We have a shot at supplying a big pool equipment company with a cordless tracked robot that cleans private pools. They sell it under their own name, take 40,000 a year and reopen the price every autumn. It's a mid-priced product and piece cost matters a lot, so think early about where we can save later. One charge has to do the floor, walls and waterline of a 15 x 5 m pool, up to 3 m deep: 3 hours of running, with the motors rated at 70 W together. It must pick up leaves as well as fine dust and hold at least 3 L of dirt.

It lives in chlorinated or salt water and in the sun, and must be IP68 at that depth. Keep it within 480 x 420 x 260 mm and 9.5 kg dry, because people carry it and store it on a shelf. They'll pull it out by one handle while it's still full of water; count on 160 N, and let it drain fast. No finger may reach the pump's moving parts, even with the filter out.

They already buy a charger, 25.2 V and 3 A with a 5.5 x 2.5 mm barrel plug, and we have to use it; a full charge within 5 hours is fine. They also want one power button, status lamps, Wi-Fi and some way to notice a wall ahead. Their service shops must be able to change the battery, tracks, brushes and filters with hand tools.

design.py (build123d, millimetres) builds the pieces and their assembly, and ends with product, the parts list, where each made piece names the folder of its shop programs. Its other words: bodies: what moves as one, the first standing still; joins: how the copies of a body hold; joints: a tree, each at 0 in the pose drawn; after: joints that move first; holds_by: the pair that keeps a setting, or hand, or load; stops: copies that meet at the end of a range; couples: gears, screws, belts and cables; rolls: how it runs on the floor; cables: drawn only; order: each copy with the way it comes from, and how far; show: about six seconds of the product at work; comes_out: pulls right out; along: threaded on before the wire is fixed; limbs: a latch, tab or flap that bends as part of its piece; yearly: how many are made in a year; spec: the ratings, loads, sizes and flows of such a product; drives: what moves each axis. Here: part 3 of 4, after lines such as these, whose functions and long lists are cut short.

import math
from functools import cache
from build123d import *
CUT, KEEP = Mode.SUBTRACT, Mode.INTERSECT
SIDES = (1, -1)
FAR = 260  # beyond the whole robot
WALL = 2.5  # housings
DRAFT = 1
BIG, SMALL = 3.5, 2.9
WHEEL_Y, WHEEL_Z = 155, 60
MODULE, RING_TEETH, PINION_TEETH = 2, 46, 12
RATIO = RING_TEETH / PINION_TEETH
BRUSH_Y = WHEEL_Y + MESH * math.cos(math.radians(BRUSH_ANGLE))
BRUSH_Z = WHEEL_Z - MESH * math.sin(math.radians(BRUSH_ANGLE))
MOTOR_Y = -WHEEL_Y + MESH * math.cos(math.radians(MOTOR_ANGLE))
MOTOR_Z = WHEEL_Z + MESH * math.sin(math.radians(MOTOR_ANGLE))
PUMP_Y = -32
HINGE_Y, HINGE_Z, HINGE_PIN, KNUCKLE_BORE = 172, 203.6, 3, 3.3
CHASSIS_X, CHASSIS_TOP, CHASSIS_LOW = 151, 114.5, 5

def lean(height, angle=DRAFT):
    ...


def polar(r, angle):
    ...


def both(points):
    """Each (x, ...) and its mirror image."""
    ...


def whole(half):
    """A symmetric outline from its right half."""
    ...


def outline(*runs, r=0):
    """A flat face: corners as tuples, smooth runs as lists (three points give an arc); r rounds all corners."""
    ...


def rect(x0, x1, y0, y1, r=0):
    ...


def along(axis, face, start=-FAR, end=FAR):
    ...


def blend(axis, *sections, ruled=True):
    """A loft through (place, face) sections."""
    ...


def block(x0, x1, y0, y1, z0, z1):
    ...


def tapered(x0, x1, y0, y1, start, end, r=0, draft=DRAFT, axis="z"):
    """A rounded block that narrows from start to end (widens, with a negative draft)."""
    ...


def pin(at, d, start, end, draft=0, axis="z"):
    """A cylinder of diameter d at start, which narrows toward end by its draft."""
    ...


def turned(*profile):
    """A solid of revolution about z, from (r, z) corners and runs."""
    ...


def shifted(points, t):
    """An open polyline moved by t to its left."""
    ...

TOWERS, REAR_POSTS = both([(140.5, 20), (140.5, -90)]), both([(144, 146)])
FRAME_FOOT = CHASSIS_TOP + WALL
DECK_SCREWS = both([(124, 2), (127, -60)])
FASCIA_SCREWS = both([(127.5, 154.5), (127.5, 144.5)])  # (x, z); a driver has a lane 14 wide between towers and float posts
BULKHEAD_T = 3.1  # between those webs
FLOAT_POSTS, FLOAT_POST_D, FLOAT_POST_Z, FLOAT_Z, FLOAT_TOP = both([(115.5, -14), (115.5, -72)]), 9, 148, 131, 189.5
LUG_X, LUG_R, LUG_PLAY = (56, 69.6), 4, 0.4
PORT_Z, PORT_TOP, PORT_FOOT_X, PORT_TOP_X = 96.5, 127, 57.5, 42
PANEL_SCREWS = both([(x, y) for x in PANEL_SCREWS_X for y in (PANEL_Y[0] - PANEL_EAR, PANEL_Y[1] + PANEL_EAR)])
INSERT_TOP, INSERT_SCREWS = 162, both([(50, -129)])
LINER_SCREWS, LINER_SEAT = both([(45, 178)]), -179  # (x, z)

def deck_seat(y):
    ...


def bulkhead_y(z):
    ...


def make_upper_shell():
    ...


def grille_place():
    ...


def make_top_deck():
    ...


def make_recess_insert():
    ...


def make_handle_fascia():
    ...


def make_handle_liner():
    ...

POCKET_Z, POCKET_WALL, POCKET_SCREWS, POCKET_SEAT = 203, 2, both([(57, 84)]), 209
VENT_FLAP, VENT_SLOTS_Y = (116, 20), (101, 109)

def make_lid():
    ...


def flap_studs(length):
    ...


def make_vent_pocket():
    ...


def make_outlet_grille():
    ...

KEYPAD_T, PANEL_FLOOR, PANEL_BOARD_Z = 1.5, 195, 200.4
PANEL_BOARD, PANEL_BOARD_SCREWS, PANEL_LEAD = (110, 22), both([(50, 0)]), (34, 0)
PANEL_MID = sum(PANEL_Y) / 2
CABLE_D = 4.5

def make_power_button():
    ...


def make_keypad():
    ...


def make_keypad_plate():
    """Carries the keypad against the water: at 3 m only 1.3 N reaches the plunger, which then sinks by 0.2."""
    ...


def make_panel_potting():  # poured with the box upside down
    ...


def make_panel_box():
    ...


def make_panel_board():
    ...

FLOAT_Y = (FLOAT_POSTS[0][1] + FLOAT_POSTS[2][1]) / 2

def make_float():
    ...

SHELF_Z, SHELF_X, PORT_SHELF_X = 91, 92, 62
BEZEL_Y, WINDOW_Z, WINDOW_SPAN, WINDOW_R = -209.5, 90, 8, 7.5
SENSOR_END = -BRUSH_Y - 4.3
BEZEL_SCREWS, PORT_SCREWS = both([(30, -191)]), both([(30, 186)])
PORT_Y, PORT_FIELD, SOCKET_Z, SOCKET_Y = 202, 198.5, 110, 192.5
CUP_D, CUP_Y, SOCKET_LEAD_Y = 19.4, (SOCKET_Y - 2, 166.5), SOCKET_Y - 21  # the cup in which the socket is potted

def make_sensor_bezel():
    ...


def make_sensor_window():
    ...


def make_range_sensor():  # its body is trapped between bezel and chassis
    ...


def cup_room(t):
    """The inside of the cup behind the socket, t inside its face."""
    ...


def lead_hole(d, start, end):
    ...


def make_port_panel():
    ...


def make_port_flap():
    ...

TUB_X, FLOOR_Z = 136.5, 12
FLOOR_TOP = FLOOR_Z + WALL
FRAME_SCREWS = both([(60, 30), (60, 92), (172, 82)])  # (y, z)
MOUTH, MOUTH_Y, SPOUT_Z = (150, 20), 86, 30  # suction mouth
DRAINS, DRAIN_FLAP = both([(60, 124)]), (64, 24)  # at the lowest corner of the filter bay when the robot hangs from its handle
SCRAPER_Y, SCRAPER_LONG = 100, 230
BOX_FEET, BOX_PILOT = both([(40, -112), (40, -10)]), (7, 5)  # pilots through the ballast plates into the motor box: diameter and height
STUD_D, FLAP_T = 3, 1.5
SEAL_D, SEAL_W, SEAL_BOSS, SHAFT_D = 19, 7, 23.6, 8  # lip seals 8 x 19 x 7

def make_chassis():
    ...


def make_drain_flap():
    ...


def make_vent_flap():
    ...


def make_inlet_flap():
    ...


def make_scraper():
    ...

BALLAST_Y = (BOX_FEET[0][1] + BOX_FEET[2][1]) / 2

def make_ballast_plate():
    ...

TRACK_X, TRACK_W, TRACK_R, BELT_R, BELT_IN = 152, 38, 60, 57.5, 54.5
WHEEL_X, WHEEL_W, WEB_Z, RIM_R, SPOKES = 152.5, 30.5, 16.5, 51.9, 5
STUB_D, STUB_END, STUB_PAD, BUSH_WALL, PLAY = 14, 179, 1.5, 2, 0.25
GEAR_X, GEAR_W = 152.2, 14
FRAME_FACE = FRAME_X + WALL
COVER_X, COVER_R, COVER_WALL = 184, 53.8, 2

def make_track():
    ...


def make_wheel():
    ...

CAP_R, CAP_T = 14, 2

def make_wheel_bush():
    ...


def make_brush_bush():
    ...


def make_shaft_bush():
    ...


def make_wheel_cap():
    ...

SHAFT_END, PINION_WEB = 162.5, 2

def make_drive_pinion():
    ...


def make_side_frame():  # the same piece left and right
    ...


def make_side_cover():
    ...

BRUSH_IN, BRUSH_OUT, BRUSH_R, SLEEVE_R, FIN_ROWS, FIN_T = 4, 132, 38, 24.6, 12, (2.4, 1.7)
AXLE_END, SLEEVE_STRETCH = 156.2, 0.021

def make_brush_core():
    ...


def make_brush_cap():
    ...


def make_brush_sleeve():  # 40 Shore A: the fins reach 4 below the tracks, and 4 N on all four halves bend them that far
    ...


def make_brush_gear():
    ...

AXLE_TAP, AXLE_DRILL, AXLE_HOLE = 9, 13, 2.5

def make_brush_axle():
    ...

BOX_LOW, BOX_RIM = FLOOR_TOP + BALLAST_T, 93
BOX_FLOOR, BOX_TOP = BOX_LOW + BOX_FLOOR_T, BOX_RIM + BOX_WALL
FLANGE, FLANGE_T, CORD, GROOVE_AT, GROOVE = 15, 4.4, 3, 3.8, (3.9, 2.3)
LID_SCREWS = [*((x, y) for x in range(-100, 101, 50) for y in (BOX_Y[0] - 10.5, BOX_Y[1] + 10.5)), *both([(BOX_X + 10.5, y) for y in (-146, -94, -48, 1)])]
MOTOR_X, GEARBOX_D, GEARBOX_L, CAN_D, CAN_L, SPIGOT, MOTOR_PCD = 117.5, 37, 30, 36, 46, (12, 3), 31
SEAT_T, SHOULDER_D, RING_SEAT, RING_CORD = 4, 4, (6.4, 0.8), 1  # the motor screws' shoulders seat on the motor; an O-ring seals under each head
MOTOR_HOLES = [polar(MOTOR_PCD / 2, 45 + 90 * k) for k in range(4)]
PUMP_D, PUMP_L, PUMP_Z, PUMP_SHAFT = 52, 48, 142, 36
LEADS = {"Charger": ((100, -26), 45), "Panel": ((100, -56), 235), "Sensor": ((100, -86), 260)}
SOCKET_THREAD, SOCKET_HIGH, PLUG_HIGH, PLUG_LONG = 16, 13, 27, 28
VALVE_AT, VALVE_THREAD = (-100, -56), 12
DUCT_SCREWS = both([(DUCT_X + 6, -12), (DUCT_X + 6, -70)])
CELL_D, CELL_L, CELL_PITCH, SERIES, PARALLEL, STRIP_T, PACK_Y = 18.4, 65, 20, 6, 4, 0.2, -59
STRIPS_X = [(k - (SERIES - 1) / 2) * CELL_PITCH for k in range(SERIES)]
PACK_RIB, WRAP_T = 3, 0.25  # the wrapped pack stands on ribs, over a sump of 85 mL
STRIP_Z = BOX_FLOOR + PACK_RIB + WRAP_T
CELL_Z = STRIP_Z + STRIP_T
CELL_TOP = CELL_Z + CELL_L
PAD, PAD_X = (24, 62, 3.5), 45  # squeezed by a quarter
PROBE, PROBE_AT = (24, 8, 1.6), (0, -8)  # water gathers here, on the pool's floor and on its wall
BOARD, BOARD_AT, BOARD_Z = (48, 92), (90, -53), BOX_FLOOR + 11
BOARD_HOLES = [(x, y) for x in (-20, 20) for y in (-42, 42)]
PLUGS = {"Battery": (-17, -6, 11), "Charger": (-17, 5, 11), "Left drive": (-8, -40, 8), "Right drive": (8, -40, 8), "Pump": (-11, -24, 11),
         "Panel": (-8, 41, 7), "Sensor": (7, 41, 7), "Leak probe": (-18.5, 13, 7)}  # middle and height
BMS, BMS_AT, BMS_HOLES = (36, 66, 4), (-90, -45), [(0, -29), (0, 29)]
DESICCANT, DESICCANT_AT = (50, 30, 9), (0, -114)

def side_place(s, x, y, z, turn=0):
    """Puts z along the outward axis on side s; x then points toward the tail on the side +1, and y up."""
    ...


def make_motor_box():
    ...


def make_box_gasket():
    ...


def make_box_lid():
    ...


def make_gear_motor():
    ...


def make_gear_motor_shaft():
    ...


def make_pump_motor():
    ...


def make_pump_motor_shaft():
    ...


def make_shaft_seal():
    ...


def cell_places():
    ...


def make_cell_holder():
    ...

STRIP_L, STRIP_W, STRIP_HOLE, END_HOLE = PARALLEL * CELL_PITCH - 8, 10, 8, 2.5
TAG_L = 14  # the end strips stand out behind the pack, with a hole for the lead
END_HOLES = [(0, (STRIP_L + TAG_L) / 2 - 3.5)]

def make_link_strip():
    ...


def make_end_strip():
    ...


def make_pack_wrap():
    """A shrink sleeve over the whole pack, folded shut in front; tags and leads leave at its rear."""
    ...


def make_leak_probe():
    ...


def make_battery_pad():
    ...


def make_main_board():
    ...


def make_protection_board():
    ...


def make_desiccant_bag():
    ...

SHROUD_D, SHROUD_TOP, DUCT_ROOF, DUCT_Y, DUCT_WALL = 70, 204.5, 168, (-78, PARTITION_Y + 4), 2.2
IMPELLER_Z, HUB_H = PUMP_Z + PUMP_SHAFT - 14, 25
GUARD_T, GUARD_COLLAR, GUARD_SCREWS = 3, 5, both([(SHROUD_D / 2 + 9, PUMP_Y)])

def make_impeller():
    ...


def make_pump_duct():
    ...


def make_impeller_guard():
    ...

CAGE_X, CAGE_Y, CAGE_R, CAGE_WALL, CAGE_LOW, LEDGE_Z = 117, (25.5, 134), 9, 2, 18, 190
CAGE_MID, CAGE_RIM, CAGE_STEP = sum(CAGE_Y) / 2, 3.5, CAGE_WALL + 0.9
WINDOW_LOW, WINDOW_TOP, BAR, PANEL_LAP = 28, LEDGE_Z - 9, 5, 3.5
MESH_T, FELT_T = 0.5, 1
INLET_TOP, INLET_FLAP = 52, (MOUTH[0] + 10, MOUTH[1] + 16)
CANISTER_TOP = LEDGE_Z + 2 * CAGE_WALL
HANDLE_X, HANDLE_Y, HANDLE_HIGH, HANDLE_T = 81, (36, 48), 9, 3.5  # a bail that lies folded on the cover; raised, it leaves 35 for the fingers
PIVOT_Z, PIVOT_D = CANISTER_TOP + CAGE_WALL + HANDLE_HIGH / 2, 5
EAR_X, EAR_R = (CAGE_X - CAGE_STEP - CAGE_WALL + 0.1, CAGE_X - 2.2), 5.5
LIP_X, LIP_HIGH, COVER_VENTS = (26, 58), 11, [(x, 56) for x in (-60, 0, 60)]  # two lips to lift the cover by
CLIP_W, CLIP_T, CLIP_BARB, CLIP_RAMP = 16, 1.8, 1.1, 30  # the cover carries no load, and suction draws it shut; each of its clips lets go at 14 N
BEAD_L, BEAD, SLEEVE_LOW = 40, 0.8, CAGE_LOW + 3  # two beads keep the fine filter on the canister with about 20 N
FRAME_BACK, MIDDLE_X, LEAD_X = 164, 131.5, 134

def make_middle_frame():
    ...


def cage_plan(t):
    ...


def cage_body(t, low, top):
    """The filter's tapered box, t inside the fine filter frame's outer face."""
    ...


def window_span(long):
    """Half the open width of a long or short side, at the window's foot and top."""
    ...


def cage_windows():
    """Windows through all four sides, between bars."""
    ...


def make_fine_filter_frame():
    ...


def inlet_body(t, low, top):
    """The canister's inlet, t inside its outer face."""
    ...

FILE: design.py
def make_canister():
    with BuildPart() as cage:
        add(cage_body(CAGE_STEP, CAGE_LOW, LEDGE_Z + CAGE_WALL))
        x = CAGE_X - CAGE_STEP - lean(LEDGE_Z - SLEEVE_LOW)
        bead = [(x - 0.2, CAGE_LOW + 0.2), (x + BEAD, CAGE_LOW + 1.6), (x + BEAD, SLEEVE_LOW - BEAD), (x - 0.2, SLEEVE_LOW + 0.2)]
        add([along("y", outline(*((s * u, z) for u, z in bead)), CAGE_MID - BEAD_L / 2, CAGE_MID + BEAD_L / 2) for s in SIDES])
        add(along("z", cage_plan(-CAGE_RIM), LEDGE_Z + CAGE_WALL, CANISTER_TOP))
        add(cage_body(CAGE_STEP + CAGE_WALL, CAGE_LOW + CAGE_WALL, CANISTER_TOP), mode=CUT)
        add(cage_windows(), mode=CUT)
        # Two ears for the handle
        ear = outline((CAGE_MID + EAR_R + 0.2, CANISTER_TOP), [(CAGE_MID + EAR_R, PIVOT_Z), (CAGE_MID, PIVOT_Z + EAR_R), (CAGE_MID - EAR_R, PIVOT_Z)], (CAGE_MID - EAR_R - 0.2, CANISTER_TOP))
        for s in SIDES:
            add(along("x", ear) & tapered(*sorted(s * x for x in EAR_X), -FAR, FAR, CANISTER_TOP, PIVOT_Z + EAR_R, draft=0.5))
        add(pin((CAGE_MID, PIVOT_Z), PIVOT_D + 0.4, -FAR, FAR, axis="x"), mode=CUT)
        # The inlet slips over the chassis' spout; a ledge behind it carries the flap
        x, y1 = MOUTH[0] / 2 + 2.7, MOUTH_Y + MOUTH[1] / 2 + 2.7
        add(inlet_body(0, CAGE_LOW + 1, INLET_TOP))
        add(inlet_body(CAGE_WALL, CAGE_LOW, INLET_TOP - CAGE_WALL), mode=CUT)
        add(tapered(-x - 1, x + 1, y1, y1 + 1.6, INLET_TOP - 1, CAGE_LOW, draft=0.5))
        add(along("z", rect(-MOUTH[0] / 2, MOUTH[0] / 2, MOUTH_Y - MOUTH[1] / 2, MOUTH_Y + MOUTH[1] / 2, 4), INLET_TOP - 3, INLET_TOP), mode=CUT)
        add([pin((k, inlet_stud_y()), STUD_D, INLET_TOP - 3, INLET_TOP) for k in flap_studs(INLET_FLAP[0])], mode=CUT)
    return cage.part


def inlet_stud_y():
    return MOUTH_Y + MOUTH[1] / 2 + 7.3


def panel_corners(long):
    low, top = window_span(long)
    high = (WINDOW_TOP - WINDOW_LOW) / math.cos(math.radians(DRAFT)) + 2 * PANEL_LAP
    return [(round(x, 1), round(y, 1)) for x, y in ((-low - PANEL_LAP + 0.2, 0), (low + PANEL_LAP - 0.2, 0), (top + PANEL_LAP - 0.2, high), (-top - PANEL_LAP + 0.2, high))]

def filter_panel(long, thick):
    with BuildPart() as panel:
        add(along("z", outline(*panel_corners(long), r=2), 0, thick))
    return panel.part


def make_long_mesh():
    return filter_panel(True, MESH_T)


def make_short_mesh():
    return filter_panel(False, MESH_T)


def make_long_fine_filter():
    return filter_panel(True, FELT_T)


def make_short_fine_filter():
    return filter_panel(False, FELT_T)


def panel_places(long, t):
    """Where the two panels lie on the box that is t inside the fine filter frame."""
    z = WINDOW_LOW - PANEL_LAP
    out = ((CAGE_Y[1] - CAGE_Y[0]) / 2 if long else CAGE_X) - t - lean(LEDGE_Z - z)
    return [Pos(0, CAGE_MID) * Rot(0, 0, turn) * Pos(0, -out, z) * Rot(90 + DRAFT, 0, 0) for turn in ((0, 180) if long else (90, 270))]


def make_canister_handle():
    """A strap with a web in front of its grip; its legs carry the pins, and 20 N spring them apart over the ears."""
    x, y, half = EAR_X[1] + 0.3, HANDLE_Y[1], HANDLE_HIGH / 2
    inner = [(0, y), (HANDLE_X, y), (x, y + 20), (x, CAGE_MID)]
    strap = lambda t: outline(*whole(shifted(inner, -t)[:0:-1]), *whole(shifted(inner, t - HANDLE_T)[:0:-1])[::-1])
    web = outline(*whole([(x + 1, y + 20), (HANDLE_X + 1, y - 1)]), *whole([(x + HANDLE_T, y + 17), (HANDLE_X + 3, HANDLE_Y[0])])[::-1])
    with BuildPart() as bail:
        add(blend("z", *((PIVOT_Z + z, strap(lean(z))) for z in (-half, 0, half))))
        add(along("z", web, PIVOT_Z - WALL / 2, PIVOT_Z + WALL / 2))
        for s in SIDES:
            add(pin((CAGE_MID, PIVOT_Z), HANDLE_HIGH - 0.2, s * x, s * (x + HANDLE_T), axis="x"))
            add(pin((CAGE_MID, PIVOT_Z), PIVOT_D, s * x, s * (EAR_X[0] + 0.7), axis="x") + pin((CAGE_MID, PIVOT_Z), PIVOT_D, s * (EAR_X[0] + 0.7), s * (EAR_X[0] + 0.2), 45, "x"))
    return bail.part


def cover_lip(s, t):
    """A lip over the cover's front edge, t inside its face; its hollow is open to the front and downward."""
    x0, x1 = sorted(s * x for x in LIP_X)
    back = CAGE_Y[0] + CAGE_STEP + 2 * CAGE_WALL + 0.2
    return tapered(x0 + t, x1 - t, 0 if t else CAGE_Y[0] - CAGE_RIM, back - t, CANISTER_TOP, CANISTER_TOP + LIP_HIGH + CAGE_WALL - t)


def make_canister_cover():
    inner = CAGE_STEP + CAGE_WALL
    with BuildPart() as cover:
        add(along("z", cage_plan(-CAGE_RIM), CANISTER_TOP, CANISTER_TOP + CAGE_WALL))
        plug = cage_body(inner + 0.2, CANISTER_TOP - 8, CANISTER_TOP) - blend("z", (CANISTER_TOP - 8, cage_plan(inner + 1.9)), (CANISTER_TOP, cage_plan(inner + 2.1)))
        add(plug - block(-FAR, FAR, CAGE_MID - CLIP_W / 2 - 1.5, CAGE_MID + CLIP_W / 2 + 1.5, 0, FAR))
        # A clip at each end catches under the top of the canister's window
        wall = CAGE_X - inner - lean(LEDGE_Z - WINDOW_TOP)
        x, tip, low = wall - 0.2, wall + CLIP_BARB, WINDOW_TOP - 5
        ramp = lambda u: (u, WINDOW_TOP - 0.1 - (u - wall) / math.tan(math.radians(CLIP_RAMP)))
        clip = [(x + 0.15, CANISTER_TOP), ramp(x), ramp(tip), (tip, ramp(tip)[1] - 0.6), (x - 0.3, low), (x - CLIP_T + 0.2, low), (x - CLIP_T, CANISTER_TOP)]
        ends = tapered(-FAR, FAR, CAGE_MID - CLIP_W / 2, CAGE_MID + CLIP_W / 2, CANISTER_TOP, low, draft=0.6)
        add([along("y", outline(*((s * u, z) for u, z in clip))) & ends for s in SIDES])
        # Lips for the fingers, notches for the handle's ears
        add([cover_lip(s, 0) for s in SIDES])
        add([cover_lip(s, CAGE_WALL) for s in SIDES], mode=CUT)
        add([block(*sorted((s * (EAR_X[0] - 0.2), s * FAR)), CAGE_MID - EAR_R - 0.6, CAGE_MID + EAR_R + 0.6, CANISTER_TOP, FAR) for s in SIDES], mode=CUT)
        add([pin(p, 3, CANISTER_TOP, CANISTER_TOP + CAGE_WALL) for p in COVER_VENTS], mode=CUT)  # air leaves here as it sinks
        add([tapered(-HANDLE_X, HANDLE_X, y - 0.7, y + 0.7, CANISTER_TOP, CANISTER_TOP - 5) for y in (68, 96, 120)])
    return cover.part


# ---------------------------------------------------------------- standard parts

def screw(d, length, head, high, tip):
    """A pan head screw with a cross recess."""
    with BuildPart() as part:
        add(turned((0, -length), (d * (0.1 if tip > 1 else 0.38), -length), (d / 2, tip - length), (d / 2, 0), (head / 2, 0), (head / 2, high * 0.55), (head / 3, high), (0, high)))
        with PolarLocations(0, 2, angular_range=180):
            add(along("y", outline((-head / 4, high), (-0.4, high * 0.3), (0.4, high * 0.3), (head / 4, high)), -0.4, 0.4), mode=CUT)
    return part.part


def tapping(d, length):
    return screw(d, length, 1.9 * d, 0.83 * d, 0.8 * d)


def washer(bore, d, thick):
    with BuildPart() as part:
        add(pin((0, 0), d, 0, thick) - pin((0, 0), bore, 0, thick))
    return part.part


def make_cell():
    with BuildPart() as cell:
        r = CELL_D / 2
        add(turned((0, 0), (r - 0.4, 0), (r, 0.5), (r, 63.3), (r - 0.4, 63.8), (3.3, 63.8), (3.3, CELL_L), (0, CELL_L)))
    return cell.part


def make_hinge_pin():
    with BuildPart() as part:
        add(pin((0, 0), HINGE_PIN, 0, 26))
        chamfer(part.edges().filter_by(GeomType.CIRCLE), 0.3)
    return part.part


def hexagon(flats):
    return outline(*(polar(flats / math.sqrt(3), 60 * k) for k in range(6)))


def make_shoulder_screw():
    with BuildPart() as part:
        add(turned((0, -SEAT_T - 5), (1.2, -SEAT_T - 5), (1.5, -SEAT_T - 4.7), (1.5, -SEAT_T), (SHOULDER_D / 2, -SEAT_T), (SHOULDER_D / 2, 0), (3.5, 0), (3.5, 2.1), (3.2, 2.4), (0, 2.4)))
        add(along("z", hexagon(2), 0.6, 2.4), mode=CUT)
    return part.part


def make_o_ring():
    with BuildPart() as ring:
        Torus((SHOULDER_D + RING_CORD) / 2, RING_CORD / 2)
    return ring.part


def make_lid_socket():  # M12 circular connector to IEC 61076-2, potted, with an O-ring under its hexagon
    with BuildPart() as socket:
        add(pin((0, 0), SOCKET_THREAD, -10, 0) + along("z", hexagon(19), 0, 4) + pin((0, 0), 12, 4, SOCKET_HIGH))
        add(pin((0, 0), 8.4, 5, SOCKET_HIGH) - block(3.3, 5, -0.7, 0.7, 0, SOCKET_HIGH), mode=CUT)  # with its key
    return socket.part


def make_lead_plug():  # angled, moulded onto its lead; the coupling nut draws its collar onto the socket
    with BuildPart() as plug_:
        add(turned((0, 5.2), (4.1, 5.2), (4.1, SOCKET_HIGH), (5.9, SOCKET_HIGH), (5.9, SOCKET_HIGH + 1), (5.2, SOCKET_HIGH + 1), (5.2, 17.2), (6.3, 17.2),
                   (6.3, PLUG_HIGH + 4), (4.5, PLUG_HIGH + 6), (0, PLUG_HIGH + 6)))
        add(pin((0, PLUG_HIGH), 11, 0, PLUG_LONG, 3, "x"))
        add(block(3.2, 5, -0.8, 0.8, 0, SOCKET_HIGH), mode=CUT)
    return plug_.part


def make_coupling_nut():
    with BuildPart() as nut:
        add(turned((6, 6), (7.4, 6), (7.4, 17), (5.25, 17), (5.25, SOCKET_HIGH + 1), (6, SOCKET_HIGH + 1)))
    return nut.part


def make_relief_valve():
    with BuildPart() as valve:
        add(pin((0, 0), VALVE_THREAD, -10, 0) + along("z", hexagon(17), 0, 4) + turned((0, 4), (8, 4), (8, 9), (6.5, 10.5), (0, 10.5)))
        add(pin((0, 0), 7, -10, 2), mode=CUT)
    return valve.part


def locknut(d, flats, high):
    with BuildPart() as nut:
        add(along("z", hexagon(flats), 0, high) - pin((0, 0), d, 0, high))
    return nut.part


def socket_tags():
    return [block(-1.1, 1.1, y - 0.2, y + 0.2, -18.5, -14) for y in (0, -4)]


def make_socket_potting():  # poured with the port panel face down; it covers nut, tags and the lead's end
    with BuildPart() as resin:
        add(cup_room(0.02) - block(-FAR, FAR, 0, CUP_Y[1] + 0.5, 0, FAR))
        add([*(SOCKET_PLACE * part for part in (pin((0, 0), 12, 0, -14), *socket_tags())), NUT_PLACE * make_socket_nut(), lead_hole(CABLE_D, -2, CUP_D)], mode=CUT)
    return resin.part


def make_charge_socket():  # takes a 5.5 x 2.5 barrel plug
    with BuildPart() as socket:
        add(pin((0, 0), 13.8, 0, 2) + pin((0, 0), 12, 0, -14))
        add(pin((0, 0), 6.3, 2, -8) - pin((0, 0), 2.45, 0.5, -8), mode=CUT)
        add(socket_tags())
    return socket.part


def make_socket_nut():
    return locknut(12, 14, 3)


# ---------------------------------------------------------------- places

# Heights count from the tracks' underside. The fins are drawn straight, so the robot stands on their tips; in use they
# bend and the tracks bear, also under water, where weight, jet and suction press it down with 9 N
FIN_REACH = round(BRUSH_R - BRUSH_Z)
STAND = Pos(0, 0, FIN_REACH)
UP, DOWN = Rot(0, 0, 0), Rot(180, 0, 0)  # the way a screw's head faces
TAILWARD, NOSEWARD = Rot(-90, 0, 0), Rot(90, 0, 0)
CORNERS = [(s, e) for s in SIDES for e in (-1, 1)]  # side, and -1 front or 1 rear
MIRROR_SIDE = {1: Rot(0, 0, 0), -1: Rot(0, 0, 180)}


def at(points, z, turn=UP):
    return [Pos(x, y, z) * turn for x, y in points]


def wheel_place(s, e, x, turn=0):
    return side_place(s, x, e * WHEEL_Y, WHEEL_Z, turn)


def meshed(s, e, y, z):
    """The turn of a pinion at (y, z) that sets its teeth in the ring gear's gaps."""
    toward = math.degrees(math.atan2(z - WHEEL_Z, s * (y - e * WHEEL_Y)))
    return toward + ((90 - toward) % (360 / RING_TEETH)) * RATIO


def brush_place(s, e, x):
    return side_place(s, x, e * BRUSH_Y, BRUSH_Z, meshed(s, e, e * BRUSH_Y, BRUSH_Z))


def motor_place(s, x, turning=False):
    return side_place(s, x, MOTOR_Y, MOTOR_Z, meshed(s, -1, MOTOR_Y, MOTOR_Z) if turning else 0)


PUMP_PLACE = Pos(0, PUMP_Y, PUMP_Z)
SEAT_PLACES = [motor_place(1, MOTOR_X), motor_place(-1, MOTOR_X), PUMP_PLACE]
SOCKET_PLACE, NUT_PLACE = Pos(0, SOCKET_Y, SOCKET_Z) * TAILWARD, Pos(0, CUP_Y[0], SOCKET_Z) * NOSEWARD
LEAD_PLACES = {name: Pos(*p, BOX_TOP) * Rot(0, 0, angle) for name, (p, angle) in LEADS.items()}
AXLE_WASHER = 1

if __name__ == "__main__":
    big13, big16, small9 = tapping(BIG, 13), tapping(BIG, 16), tapping(SMALL, 9.5)
    m3, m4 = make_shoulder_screw(), screw(4, 8, 8, 3.1, 0.48)
    o_ring, axle_washer = make_o_ring(), washer(4.3, 12, AXLE_WASHER)
    lid_socket, lid_nut, lead_plug, coupling = make_lid_socket(), locknut(SOCKET_THREAD, 19, 3), make_lead_plug(), make_coupling_nut()
    frame, cover, track, wheel, cap = make_side_frame(), make_side_cover(), make_track(), make_wheel(), make_wheel_cap()
    wheel_bush, brush_bush, shaft_bush, pinion = make_wheel_bush(), make_brush_bush(), make_shaft_bush(), make_drive_pinion()
    core, sleeve, brush_cap, gear, axle = make_brush_core(), make_brush_sleeve(), make_brush_cap(), make_brush_gear(), make_brush_axle()
    motor, shaft, seal = make_gear_motor(), make_gear_motor_shaft(), make_shaft_seal()
    cell, holder, link, end_strip, pad = make_cell(), make_cell_holder(), make_link_strip(), make_end_strip(), make_battery_pad()
    drain, ballast, foam, hinge_pin = make_drain_flap(), make_ballast_plate(), make_float(), make_hinge_pin()
    long_mesh, short_mesh, long_felt, short_felt = make_long_mesh(), make_short_mesh(), make_long_fine_filter(), make_short_fine_filter()
    assembly = Compound(children=[
        STAND * make_chassis(),  # Chassis-1
        *[STAND * p * drain for p in at([(x, y - DRAIN_FLAP[1] / 2 + 4) for x, y in DRAINS], FLOOR_Z, Rot(0, 180, 0))],  # Drain flap
        STAND * Pos(0, SCRAPER_Y + 5, FLOOR_Z) * Rot(0, 180, 0) * make_scraper(),  # Scraper-1
        *[STAND * p * ballast for p in at(both([(BOX_FEET[0][0], BALLAST_Y)]), FLOOR_TOP)],  # Ballast plate
        *[STAND * MIRROR_SIDE[s] * frame for s in SIDES],  # Side frame
        *[STAND * side_place(s, FRAME_FACE, y, z) * big13 for s in SIDES for y, z in FRAME_SCREWS],  # Frame screw
        *[STAND * side_place(s, FRAME_FACE, e * BRUSH_Y, BRUSH_Z) * DOWN * brush_bush for s, e in CORNERS],  # Brush bush
        *[STAND * motor_place(s, FRAME_FACE) * DOWN * shaft_bush for s in SIDES],  # Shaft bush
        *[STAND * wheel_place(s, e, WHEEL_X, 90) * wheel for s, e in CORNERS],  # Wheel
        *[STAND * wheel_place(s, e, WHEEL_X + STUB_PAD + 0.3) * wheel_bush for s, e in CORNERS],  # Wheel bush
        *[STAND * wheel_place(s, e, STUB_END) * cap for s, e in CORNERS],  # Wheel cap
        *[STAND * wheel_place(s, e, STUB_END + CAP_T) * big13 for s, e in CORNERS],  # Wheel screw
        *[STAND * side_place(s, TRACK_X, 0, WHEEL_Z) * track for s in SIDES],  # Track
        *[STAND * side_place(s, COVER_X, 0, WHEEL_Z) * cover for s in SIDES],  # Side cover
        *[STAND * Pos(0, e * BRUSH_Y, BRUSH_Z) * Rot(0, 90, 0) * axle for e in (-1, 1)],  # Brush axle
        *[STAND * brush_place(s, e, 0) * core for s, e in CORNERS],  # Brush core
        *[STAND * brush_place(s, e, 0) * sleeve for s, e in CORNERS],  # Brush sleeve
        *[STAND * brush_place(s, e, 0) * brush_cap for s, e in CORNERS],  # Brush cap
        *[STAND * brush_place(s, e, GEAR_X) * gear for s, e in CORNERS],  # Brush gear
        *[STAND * brush_place(s, e, AXLE_END) * axle_washer for s, e in CORNERS],  # Axle washer
        *[STAND * brush_place(s, e, AXLE_END + AXLE_WASHER) * m4 for s, e in CORNERS],  # Axle screw
        STAND * make_motor_box(),  # Motor box-1
        *[STAND * p * big16 for p in at(BOX_FEET, FLOOR_Z, DOWN)],  # Box screw
        STAND * Pos(0, 0, BOX_RIM - GROOVE[1] + CORD / 2) * make_box_gasket(),  # Box gasket-1
        STAND * make_box_lid(),  # Box lid-1
        *[STAND * p * big13 for p in at(LID_SCREWS, BOX_TOP)],  # Box lid screw
        *[STAND * motor_place(s, MOTOR_X) * motor for s in SIDES],  # Gear motor
        *[STAND * motor_place(s, MOTOR_X, True) * shaft for s in SIDES],  # Gear motor shaft
        *[STAND * motor_place(s, GEAR_X, True) * pinion for s in SIDES],  # Drive pinion
        STAND * PUMP_PLACE * make_pump_motor(),  # Pump motor-1
        STAND * PUMP_PLACE * make_pump_motor_shaft(),  # Pump motor shaft-1
        STAND * Pos(0, PUMP_Y, IMPELLER_Z) * make_impeller(),  # Impeller-1
        *[STAND * p * m4 for p in [*(motor_place(s, SHAFT_END + PINION_WEB, True) for s in SIDES), PUMP_PLACE * Pos(0, 0, PUMP_SHAFT + PINION_WEB)]],  # Shaft screw
        *[STAND * p * Pos(0, 0, SEAT_T + k * SEAL_W) * seal for p in SEAT_PLACES for k in (0, 1)],  # Shaft seal
        *[STAND * p * Pos(*h, SEAT_T - RING_SEAT[1] / 2) * o_ring for p in SEAT_PLACES for h in MOTOR_HOLES],  # Screw seal
        *[STAND * p * Pos(*h, SEAT_T) * m3 for p in SEAT_PLACES for h in MOTOR_HOLES],  # Motor screw
        STAND * LEAD_PLACES["Charger"] * lid_socket,  # Charger connector-1
        STAND * LEAD_PLACES["Panel"] * lid_socket,  # Panel connector-1
        STAND * LEAD_PLACES["Sensor"] * lid_socket,  # Sensor connector-1
        *[STAND * p * lid_nut for p in at([p for p, _ in LEADS.values()], BOX_RIM, DOWN)],  # Connector nut
        STAND * LEAD_PLACES["Charger"] * lead_plug,  # Charger plug-1
        STAND * LEAD_PLACES["Panel"] * lead_plug,  # Panel plug-1
        STAND * LEAD_PLACES["Sensor"] * lead_plug,  # Sensor plug-1
        STAND * LEAD_PLACES["Charger"] * coupling,  # Charger plug nut-1
        STAND * LEAD_PLACES["Panel"] * coupling,  # Panel plug nut-1
        STAND * LEAD_PLACES["Sensor"] * coupling,  # Sensor plug nut-1
        STAND * Pos(*VALVE_AT, BOX_TOP) * make_relief_valve(),  # Relief valve-1
        STAND * Pos(*VALVE_AT, BOX_RIM) * DOWN * locknut(VALVE_THREAD, 17, 4.5),  # Valve nut-1
        *[STAND * (Pos(x, PACK_Y + y, CELL_TOP) * DOWN if k // PARALLEL % 2 else Pos(x, PACK_Y + y, CELL_Z)) * cell for k, (x, y) in enumerate(cell_places())],  # Cell
        *[STAND * p * holder for p in (Pos(0, PACK_Y, CELL_Z + 1.3), Pos(0, PACK_Y, CELL_TOP - 1.3) * DOWN)],  # Cell holder
        *[STAND * Pos((a + b) / 2, PACK_Y, STRIP_Z if k % 2 else CELL_TOP) * link for k, (a, b) in enumerate(zip(STRIPS_X, STRIPS_X[1:]))],  # Link strip
        *[STAND * Pos(x, PACK_Y + TAG_L / 2, STRIP_Z) * end_strip for x in (STRIPS_X[0], STRIPS_X[-1])],  # End strip
        STAND * make_pack_wrap(),  # Pack wrap-1
        *[STAND * p * pad for p in at(both([(PAD_X, PACK_Y)]), CELL_TOP + STRIP_T + WRAP_T)],  # Battery pad
        STAND * Pos(*PROBE_AT, BOX_FLOOR) * make_leak_probe(),  # Leak probe-1
        STAND * Pos(*BOARD_AT, BOARD_Z) * make_main_board(),  # Main board-1
        STAND * Pos(*BMS_AT, BOARD_Z) * make_protection_board(),  # Protection board-1
        *[STAND * Pos(*mid) * p * small9 for mid, holes in ((BOARD_AT, BOARD_HOLES), (BMS_AT, BMS_HOLES)) for p in at(holes, BOARD_Z + 1.6)],  # Board screw
        STAND * Pos(*DESICCANT_AT, BOX_FLOOR) * make_desiccant_bag(),  # Desiccant bag-1
        STAND * make_pump_duct(),  # Pump duct-1
        *[STAND * p * small9 for p in at(DUCT_SCREWS, BOX_TOP + WALL)],  # Duct screw
        STAND * Pos(0, PUMP_Y, SHROUD_TOP) * make_impeller_guard(),  # Impeller guard-1
        *[STAND * p * small9 for p in at(GUARD_SCREWS, SHROUD_TOP + GUARD_T)],  # Guard screw
        STAND * make_middle_frame(),  # Middle frame-1
        STAND * make_sensor_bezel(),  # Sensor bezel-1
        STAND * make_sensor_window(),  # Sensor window-1
        STAND * make_range_sensor(),  # Range sensor-1
        STAND * make_port_panel(),  # Port panel-1
        STAND * make_port_flap(),  # Port flap-1
        STAND * SOCKET_PLACE * make_charge_socket(),  # Charging socket-1
        STAND * make_socket_potting(),  # Socket potting-1
        STAND * NUT_PLACE * make_socket_nut(),  # Socket nut-1
        *[STAND * p * small9 for p in at(BEZEL_SCREWS, SHELF_Z + WALL) + at(PORT_SCREWS, PORT_Z + WALL)],  # Foot screw
        STAND * make_upper_shell(),  # Upper shell-1
        *[STAND * p * big16 for p in at(TOWERS + REAR_POSTS, CHASSIS_TOP - WALL, DOWN)],  # Shell screw
        STAND * make_top_deck(),  # Top deck-1
        *[STAND * Pos(x, y, deck_seat(y) - 4) * DOWN * big13 for x, y in DECK_SCREWS],  # Deck screw
        STAND * make_recess_insert(),  # Recess insert-1
        *[STAND * p * small9 for p in at(INSERT_SCREWS, INSERT_TOP - WALL, DOWN)],  # Insert screw
        STAND * make_handle_fascia(),  # Handle fascia-1
        *[STAND * Pos(x, bulkhead_y(z) + BULKHEAD_T, z) * TAILWARD * big13 for x, z in FASCIA_SCREWS],  # Fascia screw
        STAND * make_handle_liner(),  # Handle liner-1
        *[STAND * Pos(x, LINER_SEAT + 2, z) * TAILWARD * small9 for x, z in LINER_SCREWS],  # Liner screw
        STAND * grille_place() * make_outlet_grille(),  # Outlet grille-1
        STAND * make_power_button(),  # Power button-1
        STAND * make_keypad(),  # Keypad-1
        STAND * make_keypad_plate(),  # Keypad plate-1
        STAND * make_panel_box(),  # Panel box-1
        STAND * make_panel_potting(),  # Panel potting-1
        *[STAND * p * small9 for p in at(PANEL_SCREWS, PANEL_FLOOR, DOWN)],  # Panel screw
        STAND * Pos(0, PANEL_MID, PANEL_BOARD_Z) * make_panel_board(),  # Panel board-1
        *[STAND * Pos(0, PANEL_MID) * p * small9 for p in at(PANEL_BOARD_SCREWS, PANEL_BOARD_Z + 1.6)],  # Panel board screw
        *[STAND * Pos(s * FLOAT_POSTS[0][0], FLOAT_Y, FLOAT_Z) * MIRROR_SIDE[s] * foam for s in SIDES],  # Float
        STAND * make_lid(),  # Lid-1
        *[STAND * side_place(s, LUG_X[0] + 0.5, HINGE_Y, HINGE_Z) * hinge_pin for s in SIDES],  # Hinge pin
        STAND * make_vent_pocket(),  # Vent pocket-1
        *[STAND * p * small9 for p in at(POCKET_SCREWS, POCKET_SEAT - 2, DOWN)],  # Pocket screw
        STAND * Pos(0, VENT_SLOTS_Y[1] + 5, POCKET_Z + POCKET_WALL) * Rot(0, 0, 180) * make_vent_flap(),  # Vent flap-1
        STAND * make_fine_filter_frame(),  # Fine filter frame-1
        *[STAND * p * long_felt for p in panel_places(True, 0)],  # Long fine filter
        *[STAND * p * short_felt for p in panel_places(False, 0)],  # Short fine filter
        STAND * make_canister(),  # Canister-1
        *[STAND * p * long_mesh for p in panel_places(True, CAGE_STEP)],  # Long mesh
        *[STAND * p * short_mesh for p in panel_places(False, CAGE_STEP)],  # Short mesh
        STAND * Pos(0, inlet_stud_y(), INLET_TOP) * Rot(0, 0, 180) * make_inlet_flap(),  # Inlet flap-1
        STAND * make_canister_cover(),  # Canister cover-1
        STAND * make_canister_handle(),  # Canister handle-1
    ])


# ---------------------------------------------------------------- product

def copies(name, *numbers):
    """Copies 1 to n, or from the first number to the second."""
    first, last = numbers if len(numbers) == 2 else (1, numbers[0])
    return [f"{name}-{k}" for k in range(first, last + 1)]


def put(names, way=(0, 0, 1), travel=60, **more):
    return {"put": [names] if isinstance(names, str) else list(names), "from": list(way), "travel": travel, **more}


def group(name, *steps):
    return {"group": name, "steps": list(steps)}


def made(material, finish, **more):
    return {"material": material, "finish": finish, **more}


def tapped(d, pitch, a, b, male=False):
    return {"male": male, "d": d, "pitch": pitch, "from": list(a), "to": list(b)}


GREY, LIGHT, DARK, BLACK, YELLOW = "#7d858c plastic", "#d6d6de plastic", "#141c28 plastic", "#1b1c1e plastic", "#e4e00e plastic"
MADE = {
    "Chassis": made("ABS", BLACK), "Upper shell": made("ASA", GREY), "Top deck": made("PC", DARK), "Recess insert": made("ABS", "#0c0d10 plastic"),
    "Handle fascia": made("ASA", LIGHT), "Handle liner": made("ASA", YELLOW), "Outlet grille": made("ASA", YELLOW),
    "Lid": made("PC", "#1f252d plastic"), "Vent pocket": made("PC", "#272c33 plastic"), "Vent flap": made("silicone", "black rubber"),
    "Power button": made("PC", "#c9ced6 plastic"), "Keypad": made("silicone", "clear"), "Keypad plate": made("PC", "clear"),
    "Panel box": made("ABS", BLACK), "Panel board": made("FR4", "green"),
    "Float": made("foam", "white foam"), "Sensor bezel": made("ABS", "#15171b plastic"), "Sensor window": made("PC", "#7a685c plastic"),
    "Port panel": made("ABS", "#26282b plastic"), "Port flap": made("silicone", "#2e3033 rubber"),
    "Drain flap": made("silicone", "black rubber"), "Scraper": made("TPE", "dark grey rubber"), "Ballast plate": made("stainless steel 316", "stainless steel"),
    "Side frame": made("PP-GF30", BLACK), "Side cover": made("ASA", "#232324 plastic"), "Track": made("TPU", "#85898f plastic"),
    "Wheel": made("acetal (POM)", "grey plastic"), "Wheel bush": made("acetal (POM)", "white plastic"), "Wheel cap": made("PBT-GF30", "grey plastic"),
    "Brush bush": made("acetal (POM)", "white plastic"), "Shaft bush": made("acetal (POM)", "white plastic"),
    "Drive pinion": made("PBT-GF30", "white plastic"), "Brush gear": made("PBT-GF30", "white plastic"),  # PBT doesn't swell in water
    "Brush core": made("ABS", BLACK), "Brush cap": made("acetal (POM)", BLACK), "Brush sleeve": made("TPE", "#55585b plastic"),
    "Brush axle": made("stainless steel 316", "stainless steel", threads=[tapped(4, 0.7, (0, 0, s * AXLE_END), (0, 0, s * (AXLE_END - AXLE_TAP))) for s in SIDES]),
    "Motor box": made("PC-ABS V0", BLACK), "Box lid": made("PC-ABS V0", BLACK), "Box gasket": made("rubber NBR", "black rubber"),
    "Cell holder": made("ABS V0", BLACK), "Link strip": made("steel DC01", "nickel"), "End strip": made("steel DC01", "nickel"), "Battery pad": made("foam", "dark grey foam"),
    "Main board": made("FR4", "green"), "Impeller": made("PP-GF30", "#30343a plastic"), "Pump duct": made("PP", BLACK), "Impeller guard": made("PP", BLACK),
    "Middle frame": made("ABS", BLACK), "Fine filter frame": made("PP", "dark grey plastic"), "Canister": made("PP", "grey plastic"), "Canister cover": made("PP", "light grey plastic"),
    "Long mesh": made("fabric", "white fabric"), "Short mesh": made("fabric", "white fabric"),  # polyester, 180 um
    "Long fine filter": made("felt", "white felt"), "Short fine filter": made("felt", "white felt"),  # polypropylene nonwoven, 3 um nominal, open enough for 500 L/m2 s of air at 200 Pa
    "Inlet flap": made("silicone", "light grey rubber"), "Canister handle": made("PP-GF30", "light grey plastic"),
}
GEAR_MOTOR = "brushless gear motor 37 mm, 22.2 V 15 W, 27:1, 135 rpm, 0.8 N m, 1.8 N m peak, with driver and Hall output"
PUMP_MOTOR = "brushless motor 52 mm, 22.2 V 40 W, 2800 rpm, 0.13 N m, with driver, two ball bearings and Hall output"
SOCKET = "sealed DC barrel socket, panel 5.5 x 2.5, M12, 30 V 5 A"
CODINGS = {"Charger": "T-coded, 4 pins, 12 A", "Panel": "A-coded, 5 pins, 4 A", "Sensor": "B-coded, 3 pins, 4 A"}
MOTOR_THREADS = [tapped(3, 0.5, (x, y, 0), (x, y, -6)) for x, y in MOTOR_HOLES]
SCREWS = {"TAPPING 3.5x13": ["Frame screw", "Wheel screw", "Box lid screw", "Deck screw", "Fascia screw"], "TAPPING 3.5x16": ["Box screw", "Shell screw"],
          "TAPPING 2.9x9.5": ["Board screw", "Duct screw", "Guard screw", "Foot screw", "Insert screw", "Liner screw", "Panel screw", "Panel board screw", "Pocket screw"],
          "ISO7045 M4x8": ["Shaft screw", "Axle screw"]}
BOUGHT = {
    **{name: {"bought": size, "material": "stainless steel 316", "finish": "stainless steel"} for size, names in SCREWS.items() for name in names},
    "Gear motor": {"bought": GEAR_MOTOR, "material": "steel", "finish": "steel", "grams": 290, "threads": MOTOR_THREADS},
    "Gear motor shaft": {"bought": GEAR_MOTOR, "material": "stainless steel 316", "finish": "stainless steel", "grams": 24, "threads": [tapped(4, 0.7, (0, 0, SHAFT_END - MOTOR_X), (0, 0, SHAFT_END - MOTOR_X - 9))]},
    "Pump motor": {"bought": PUMP_MOTOR, "material": "steel", "finish": "black paint", "grams": 400, "threads": MOTOR_THREADS},
    "Pump motor shaft": {"bought": PUMP_MOTOR, "material": "stainless steel 316", "finish": "stainless steel", "grams": 21, "threads": [tapped(4, 0.7, (0, 0, PUMP_SHAFT), (0, 0, PUMP_SHAFT - 9))]},
    "Shaft seal": {"bought": "rotary shaft seal 8 x 19 x 7, nbr, stainless spring", "material": "rubber NBR", "finish": "black rubber", "grams": 3.5},

    "Hinge pin": {"bought": "grooved pin ISO 8741 3 x 26, stainless", "material": "stainless steel 316", "finish": "stainless steel", "grams": 1.4},
    "Motor screw": {"bought": "low-head shoulder screw, shoulder 4 x 4, M3 x 5, stainless", "material": "stainless steel 316", "finish": "stainless steel", "grams": 1.3,
                    "threads": [tapped(3, 0.5, (0, 0, -SEAT_T), (0, 0, -SEAT_T - 5), True)]},
    "Screw seal": {"bought": "ORING 4x1", "material": "rubber NBR", "finish": "black rubber"},
    "Axle washer": {"bought": "large washer ISO 7093 M4, 4.3 x 12 x 1, stainless", "material": "stainless steel 316", "finish": "stainless steel", "grams": 0.8},
    **{f"{name} connector": {"bought": f"M12 panel connector, {coding}, IP68, M16 x 1.5, with O-ring and leads", "material": "PBT-GF30", "finish": "black plastic", "grams": 7,
                             "threads": [tapped(SOCKET_THREAD, 1.5, (0, 0, 0), (0, 0, -10), True), tapped(12, 1, (0, 0, 4), (0, 0, SOCKET_HIGH), True)]} for name, coding in CODINGS.items()},
    **{f"{name} plug": {"bought": f"M12 angled plug, {coding}, IP68, moulded on its lead", "material": "TPU", "finish": "black plastic", "grams": 7} for name, coding in CODINGS.items()},
    **{f"{name} plug nut": {"bought": f"M12 angled plug, {coding}, IP68, moulded on its lead", "material": "PBT-GF30", "finish": "black plastic", "grams": 1,
                            "threads": [tapped(12, 1, (0, 0, 6), (0, 0, SOCKET_HIGH + 1))]} for name, coding in CODINGS.items()},
    "Connector nut": {"bought": "locknut M16 x 1.5, nylon", "material": "PA6", "finish": "black plastic", "grams": 0.5, "threads": [tapped(SOCKET_THREAD, 1.5, (0, 0, 0), (0, 0, 3))]},
    "Relief valve": {"bought": "one-way pressure relief valve M12 x 1.5, opens at 0.25 bar, IP68, with O-ring", "material": "PBT-GF30", "finish": "black plastic", "grams": 4,
                     "threads": [tapped(VALVE_THREAD, 1.5, (0, 0, 0), (0, 0, -10), True)]},
    "Valve nut": {"bought": "locknut M12 x 1.5, nylon", "material": "PA6", "finish": "black plastic", "grams": 1, "threads": [tapped(VALVE_THREAD, 1.5, (0, 0, 0), (0, 0, 4.5))]},
    "Pack wrap": {"bought": "heat-shrink sleeve, PVC, 0.25 thick, 200 flat", "material": "PVC", "finish": "#2a5fb0 plastic", "grams": 13},
    "Leak probe": {"bought": "water leak probe, gold-plated comb, self-adhesive, with lead", "material": "FR4", "finish": "green", "grams": 1},
    "Cell": {"bought": "lithium-ion cell 18650, 3.6 V 3.2 Ah, steel can", "material": "steel DC01", "finish": "steel", "grams": 48},
    "Protection board": {"bought": "6S lithium-ion protection board (BMS), 22.2 V 10 A, with balancing and NTC thermistor", "material": "FR4", "finish": "green", "grams": 16},
    "Desiccant bag": {"bought": "silica gel bag 10 g, self-adhesive", "material": "paper", "finish": "#c9a877 paper", "grams": 10},
    "Range sensor": {"bought": "potted infrared ranging sensor, IP68, 5 V 30 mA", "material": "ABS", "finish": "black plastic", "grams": 8},
    "Charging socket": {"bought": SOCKET, "material": "PA6", "finish": "black plastic", "grams": 3, "threads": [tapped(12, 1, (0, 0, 0), (0, 0, -14), True)]},
    **{name: {"bought": "epoxy potting resin", "material": "resin", "finish": "black plastic", "grams": grams} for name, grams in (("Panel potting", 0.4), ("Socket potting", 6))},
    "Socket nut": {"bought": "panel nut M12 x 1, stainless", "material": "stainless steel 316", "finish": "stainless steel", "grams": 1.5, "threads": [tapped(12, 1, (0, 0, 0), (0, 0, 3))]},
}

SIDE_NAME = {1: "left", -1: "right"}
WHEELS = [f"{SIDE_NAME[s]} {'drive wheel' if e < 0 else 'idler wheel'}" for s, e in CORNERS]
BRUSHES = [f"{SIDE_NAME[s]} {'front' if e < 0 else 'rear'} brush" for s, e in CORNERS]
PINIONS = [f"{SIDE_NAME[s]} pinion" for s in SIDES]
FILTER_PANELS = [("Long fine filter", "Fine filter frame-1"), ("Short fine filter", "Fine filter frame-1"), ("Long mesh", "Canister-1"), ("Short mesh", "Canister-1")]
X, Y, Z, BELOW, AHEAD = (1, 0, 0), (0, 1, 0), (0, 0, 1), (0, 0, -1), (0, -1, 0)
CATCH_BEND, BUTTON_BEND = 6, 1.3


def standing(x, y, z):
    """A point of the robot, with its height over the floor."""
    return [x, y, z + FIN_REACH]


def hinge(name, point, axis=X, **more):
    return {"name": name, "type": "hinge", "on": "frame", "moves": name, "at": standing(*point), "axis": list(axis), **more}


def strip_welds():
    """Each strip is spot-welded to the ends of its cells."""
    column = lambda k: copies("Cell", k * PARALLEL + 1, (k + 1) * PARALLEL)
    links = [[f"Link strip-{k + 1}", cell, "weld"] for k in range(SERIES - 1) for cell in column(k) + column(k + 1)]
    return links + [[f"End strip-{n + 1}", cell, "weld"] for n, k in enumerate((0, SERIES - 1)) for cell in column(k)]


def motor_steps(k, way, against):
    """A motor goes in from inside; O-rings, screws and seals follow from outside."""
    return [against, put(copies("Screw seal", 4 * k + 1, 4 * k + 4), way, 30), put(copies("Motor screw", 4 * k + 1, 4 * k + 4), way, 30),
            put(f"Shaft seal-{2 * k + 1}", way, 50), put(f"Shaft seal-{2 * k + 2}", way, 50)]


def side_steps(n, s):
    """Frame, brush gears and pinion of one side."""
    way, a, b = (s, 0, 0), 2 * n + 1, 2 * n + 2
    return [group(f"frame {n + 1}", put(f"Side frame-{n + 1}"), put([*copies("Brush bush", a, b), f"Shaft bush-{n + 1}"], way, 40)),
            put(f"@frame {n + 1}", way), put(copies("Frame screw", 6 * n + 1, 6 * n + 6), way), put(copies("Brush gear", a, b), way),
            put(f"Drive pinion-{n + 1}", way, 40), put(f"Shaft screw-{n + 1}", way, 40)]


def axle_steps(n, s):
    return [put(copies(name, 2 * n + 1, 2 * n + 2), (s, 0, 0), 40) for name in ("Axle washer", "Axle screw")]


def wheel_steps(n, s):
    """Both wheels go into the track, which is stretched with them onto the stub axles."""
    way, a, b = (s, 0, 0), 2 * n + 1, 2 * n + 2
    steps = [put(f"Track-{n + 1}")]
    for k in (a, b):
        steps += [group(f"wheel {k}", put(f"Wheel-{k}"), put(f"Wheel bush-{k}", (-s, 0, 0), 40)), put(f"@wheel {k}", way)]
    return [group(f"track {n + 1}", *steps), put(f"@track {n + 1}", way), put(copies("Wheel cap", a, b), way, 20), put(copies("Wheel screw", a, b), way, 30), put(f"Side cover-{n + 1}", way)]


def plug_step(name):
    return put([f"{name} plug-1", f"{name} plug nut-1"], Z, 20)


def brush_steps(k, s):
    return [group(f"brush {k}", put(f"Brush core-{k}"), put(f"Brush sleeve-{k}", (s, 0, 0), 135), put(f"Brush cap-{k}", (-s, 0, 0), 20)), put(f"@brush {k}", BELOW, 90)]


def panel_steps(names):
    return [put(f"{name}-{k + 1}", way, 30) for name, ways in zip(names, ((AHEAD, Y), (X, (-1, 0, 0)))) for k, way in enumerate(ways)]


def cable(d, *corners, finish="black rubber"):
    """A lead fixed in the frame: straight runs, with a bend of over three diameters' radius at each corner."""
    corners = [Vector(c) for c in corners]
    ways = [(b - a).normalized() for a, b in zip(corners, corners[1:])]
    points = [(corners[0], ways[0])]
    for corner, a, b in zip(corners[1:], ways, ways[1:]):
        run = 3.2 * d * math.tan(math.radians(a.get_angle(b)) / 2)
        points += [(corner - a * run, a), (corner + b * run, b)]
    points.append((corners[-1], ways[-1]))
    return {"d": d, "finish": finish, "through": [["frame", [round(v, 1) for v in standing(*p)], [round(v, 3) for v in way]] for p, way in points]}


def plug(name, over=0):
    """The top of a plug on the main board, or a point over it."""
    x, y, high = PLUGS[name]
    return BOARD_AT[0] + x, BOARD_AT[1] + y, BOARD_Z + 1.6 + high + over


def pigtail(name, rise, *loop):
    """From a plug on the main board to its connector in the lid, with a loop that lets the lid stand open beside the plugs."""
    return plug(name), plug(name, rise), *loop, (*LEADS[name][0], BOX_TOP - 23), (*LEADS[name][0], BOX_TOP - 10)


def lead_start(name, straight):
    """Where a lead leaves its angled plug, and a point further on."""
    return [tuple((LEAD_PLACES[name] * Pos(PLUG_LONG + more, 0, PLUG_HIGH)).position) for more in (0, straight)]


def balance_lead(k):
    """From a link strip out of the wrap's rear, and along the pack to the protection board."""
    x, lane, z, pad = (STRIPS_X[k] + STRIPS_X[k + 1]) / 2, -14.5, CELL_TOP - 0.6 - 1.3 * k, (-78 - 2 * k, -30)
    low = CELL_Z + 0.6 if k % 2 else z + 1.3 * k
    rise = [(x, lane, low)] if k % 2 else []
    return cable(1, (x, PACK_Y + STRIP_L / 2 - 2, low), *rise, (x, lane, z), (-68, lane, z), (*pad, 70), (*pad, BMS_TOP), finish="white plastic")


TAG_Y, BMS_TOP, CAN_END = PACK_Y + TAG_L / 2 + END_HOLES[0][1], BOARD_Z + BMS[2], MOTOR_X - GEARBOX_L - CAN_L
LEAD_Z = FRAME_FOOT + CABLE_D / 2 + 0.2
CABLES = [
    cable(2.4, (STRIPS_X[0], TAG_Y, CELL_Z), (STRIPS_X[0], TAG_Y, 47), (-99, -26, 47), (-99, -26, BMS_TOP)),
    cable(2.4, (STRIPS_X[-1], TAG_Y, CELL_Z), (STRIPS_X[-1], TAG_Y, 54), (-80, TAG_Y, 54), (-102, -34, 54), (-102, -34, BMS_TOP), finish="red plastic"),
    *[balance_lead(k) for k in range(SERIES - 1)],
    cable(1.5, (-76, -25, BMS_TOP), (-76, -25, 72), (-66, -12, 72), (-41.5, -12, 72), (-41.5, -23.5, 72)),  # the thermistor, taped to a cell
    cable(4, (-96, -60, BMS_TOP), (-96, -60, 64), (-96, -10, 64), (plug("Battery")[0], -10, 64), plug("Battery", 20), plug("Battery"), finish="red plastic"),
    cable(3.5, (CAN_END, -115, 62), (28, -115, 62), (28, -112, 38), (plug("Left drive")[0], -112, 40), plug("Left drive", 1)),
    cable(3.5, (-CAN_END, -115, 62), (-25, -115, 62), (5, -120, 44), (plug("Right drive")[0], -120, 44), plug("Right drive", 1)),
    cable(4, (0, -10, PUMP_Z - PUMP_L), (0, -10, 75), (plug("Pump")[0], -10, 75), plug("Pump", 22), plug("Pump")),
    cable(1.5, (8, PROBE_AT[1], BOX_FLOOR + PROBE[2]), (8, PROBE_AT[1], 50), (plug("Leak probe")[0], PROBE_AT[1], 50), plug("Leak probe", 9), plug("Leak probe")),
    cable(3, *pigtail("Charger", 7, (93, -93, 77), (108, -92, 70), (112, -61, 57))),
    cable(3, *pigtail("Panel", 24, (85, -96, 53), (103, -97, 64))),
    cable(3, *pigtail("Sensor", 25, (114, -64, 48), (86, -75, 59), (85, -41, 78), (111, -45, 72))),
    cable(CABLE_D, *lead_start("Charger", 20), (LEAD_X, 40, LEAD_Z), (LEAD_X, SOCKET_LEAD_Y, LEAD_Z), (46, SOCKET_LEAD_Y, LEAD_Z), (22, SOCKET_LEAD_Y, SOCKET_Z), (-1, SOCKET_LEAD_Y, SOCKET_Z)),
    # The panel's lead has a loop of 200 mm, so that the upper body can be lifted and the plug reached
    cable(CABLE_D, *lead_start("Panel", 25), (-56, PANEL_MID, BOX_TOP + PLUG_HIGH), (-56, PANEL_MID, 168), (PANEL_LEAD[0], PANEL_MID, 168), (PANEL_LEAD[0], PANEL_MID, PANEL_BOARD_Z)),
    cable(CABLE_D, *lead_start("Sensor", 14), (80, -162, 108), (0, -166, WINDOW_Z + 5), (0, SENSOR_END, WINDOW_Z + 5)),
]
ORDER = [
    put("Chassis-1"), put([*copies("Drain flap", 2), "Scraper-1"], BELOW, 20), put(copies("Ballast plate", 2), Z, 120),
    group("battery", put("Cell holder-1"), put(copies("Cell", 24), Z, 70), put("Cell holder-2", Z, 20),
          put([f"Link strip-{k}" for k in (1, 3, 5)], Z, 10), put(["Link strip-2", "Link strip-4", *copies("End strip", 2)], BELOW, 10),
          put("Pack wrap-1", AHEAD, 100), put(copies("Battery pad", 2), Z, 20)),
    group("box lid", put("Box lid-1"), *motor_steps(2, Z, put(["Pump motor-1", "Pump motor shaft-1"], BELOW, 95)),
          put([*(f"{name} connector-1" for name in LEADS), "Relief valve-1"], Z, 20), put([*copies("Connector nut", 3), "Valve nut-1"], BELOW, 20)),
    group("motor box", put("Motor box-1"), put(["Desiccant bag-1", "Leak probe-1"], Z, 90),
          *[step for n, s in enumerate(SIDES) for step in motor_steps(n, (s, 0, 0), {"put": [f"Gear motor-{n + 1}", f"Gear motor shaft-{n + 1}"], "path": [[-s * 48, 0, 0], [0, 0, 60]]})],
          put("@battery", Z, 90), put(["Main board-1", "Protection board-1"], Z, 80), put(copies("Board screw", 6), Z, 80),
          put("Box gasket-1", Z, 10), put("@box lid", Z, 30), put(copies("Box lid screw", len(LID_SCREWS)), Z, 30),
          put("Impeller-1", Z, 30), put("Shaft screw-3", Z, 30), put("Pump duct-1", Z, 110), put(copies("Duct screw", 4), Z, 30),
          put("Impeller guard-1", Z, 10), put(copies("Guard screw", 2), Z, 20)),
    put("@motor box", Z, 120), put(copies("Box screw", 4), BELOW, 30),
    group("sensor", put("Sensor bezel-1"), put("Range sensor-1", Y, 30), put("Sensor window-1", AHEAD, 10)), put("@sensor", Z, 40),
    group("port", put("Port panel-1"), put("Charging socket-1", Y, 35), put("Socket nut-1", AHEAD, 25),
          put("Socket potting-1", AHEAD, 15, in_place="poured"), put("Port flap-1", Y, 15)), put("@port", Z, 30),
    put(copies("Foot screw", 4), Z, 30), put("Middle frame-1", Z, 100), plug_step("Charger"), plug_step("Sensor"),
    *[step for k, (s, _) in enumerate(CORNERS) for step in brush_steps(k + 1, s)],
    *[step for n, s in enumerate(SIDES) for step in side_steps(n, s)], put(copies("Brush axle", 2), X, 330),
    *[step for n, s in enumerate(SIDES) for step in axle_steps(n, s)],
    group("panel", put("Panel box-1"), put("Panel board-1", Z, 15), put(copies("Panel board screw", 2), Z, 20), put("Panel potting-1", BELOW, 10, in_place="poured"),
          put("Keypad plate-1", Z, 10), put("Keypad-1", Z, 10), put("Power button-1", Z, 10)),
    group("deck", put("Top deck-1"), put("@panel", BELOW, 60), put(copies("Panel screw", len(PANEL_SCREWS)), BELOW, 30),
          put("Recess insert-1", BELOW, 30), put(copies("Insert screw", 2), BELOW, 30)),
    group("handle", put("Handle fascia-1"), put("Handle liner-1", Y, 50), put(copies("Liner screw", 2), Y, 30)),
    group("upper body", put("Upper shell-1"), put("@deck", Z, 130), put(copies("Deck screw", 4), BELOW, 30),
          put("@handle", AHEAD, 100), put(copies("Fascia screw", 4), Y, 150), put(copies("Float", 2), BELOW, 90)),
    plug_step("Panel"), put("@upper body", Z, 150), put(copies("Shell screw", 6), BELOW, 120),
    *[step for n, s in enumerate(SIDES) for step in wheel_steps(n, s)],
    put("Outlet grille-1", Z, 25),
    group("coarse filter", put("Canister-1"), *panel_steps(("Long mesh", "Short mesh")), put("Inlet flap-1", Z, 160), put("Canister cover-1", Z, 20),
          put("Canister handle-1", Z, 20)),
    group("filter", put("Fine filter frame-1"), *panel_steps(("Long fine filter", "Short fine filter")), put("@coarse filter", Z, 190)), put("@filter", Z, 200),
    group("lid", put("Lid-1"), group("pocket", put("Vent pocket-1"), put("Vent flap-1", Z, 25)), put("@pocket", BELOW, 30), put(copies("Pocket screw", 2), BELOW, 20)),
    put("@lid", Z, 40), put("Hinge pin-1", X, 70), put("Hinge pin-2", (-1, 0, 0), 70),
]

product = {
    "name": "Cordless tracked pool cleaning robot",
    "yearly": 40000,
    "pieces": {**{name: {"folder": name.lower().replace(" ", "_"), **entry} for name, entry in MADE.items()}, **BOUGHT},
    "bodies": {
        "frame": ["Chassis-1"],
        **{name: [f"Wheel-{k + 1}", f"Wheel bush-{k + 1}"] for k, name in enumerate(WHEELS)},
        **{name: [f"Brush {part}-{k + 1}" for part in ("core", "sleeve", "cap", "gear")] for k, name in enumerate(BRUSHES)},
        **{name: [f"Gear motor shaft-{k + 1}", f"Drive pinion-{k + 1}", f"Shaft screw-{k + 1}"] for k, name in enumerate(PINIONS)},
        "impeller": ["Pump motor shaft-1", "Impeller-1", "Shaft screw-3"],
        "lid": ["Lid-1", "Vent pocket-1", "Vent flap-1", *copies("Pocket screw", 2)],
        "canister": ["Fine filter frame-1", "Canister-1", "Canister cover-1", "Inlet flap-1", *(c for name, _ in FILTER_PANELS for c in copies(name, 2))],
        "canister handle": ["Canister handle-1"],
    },
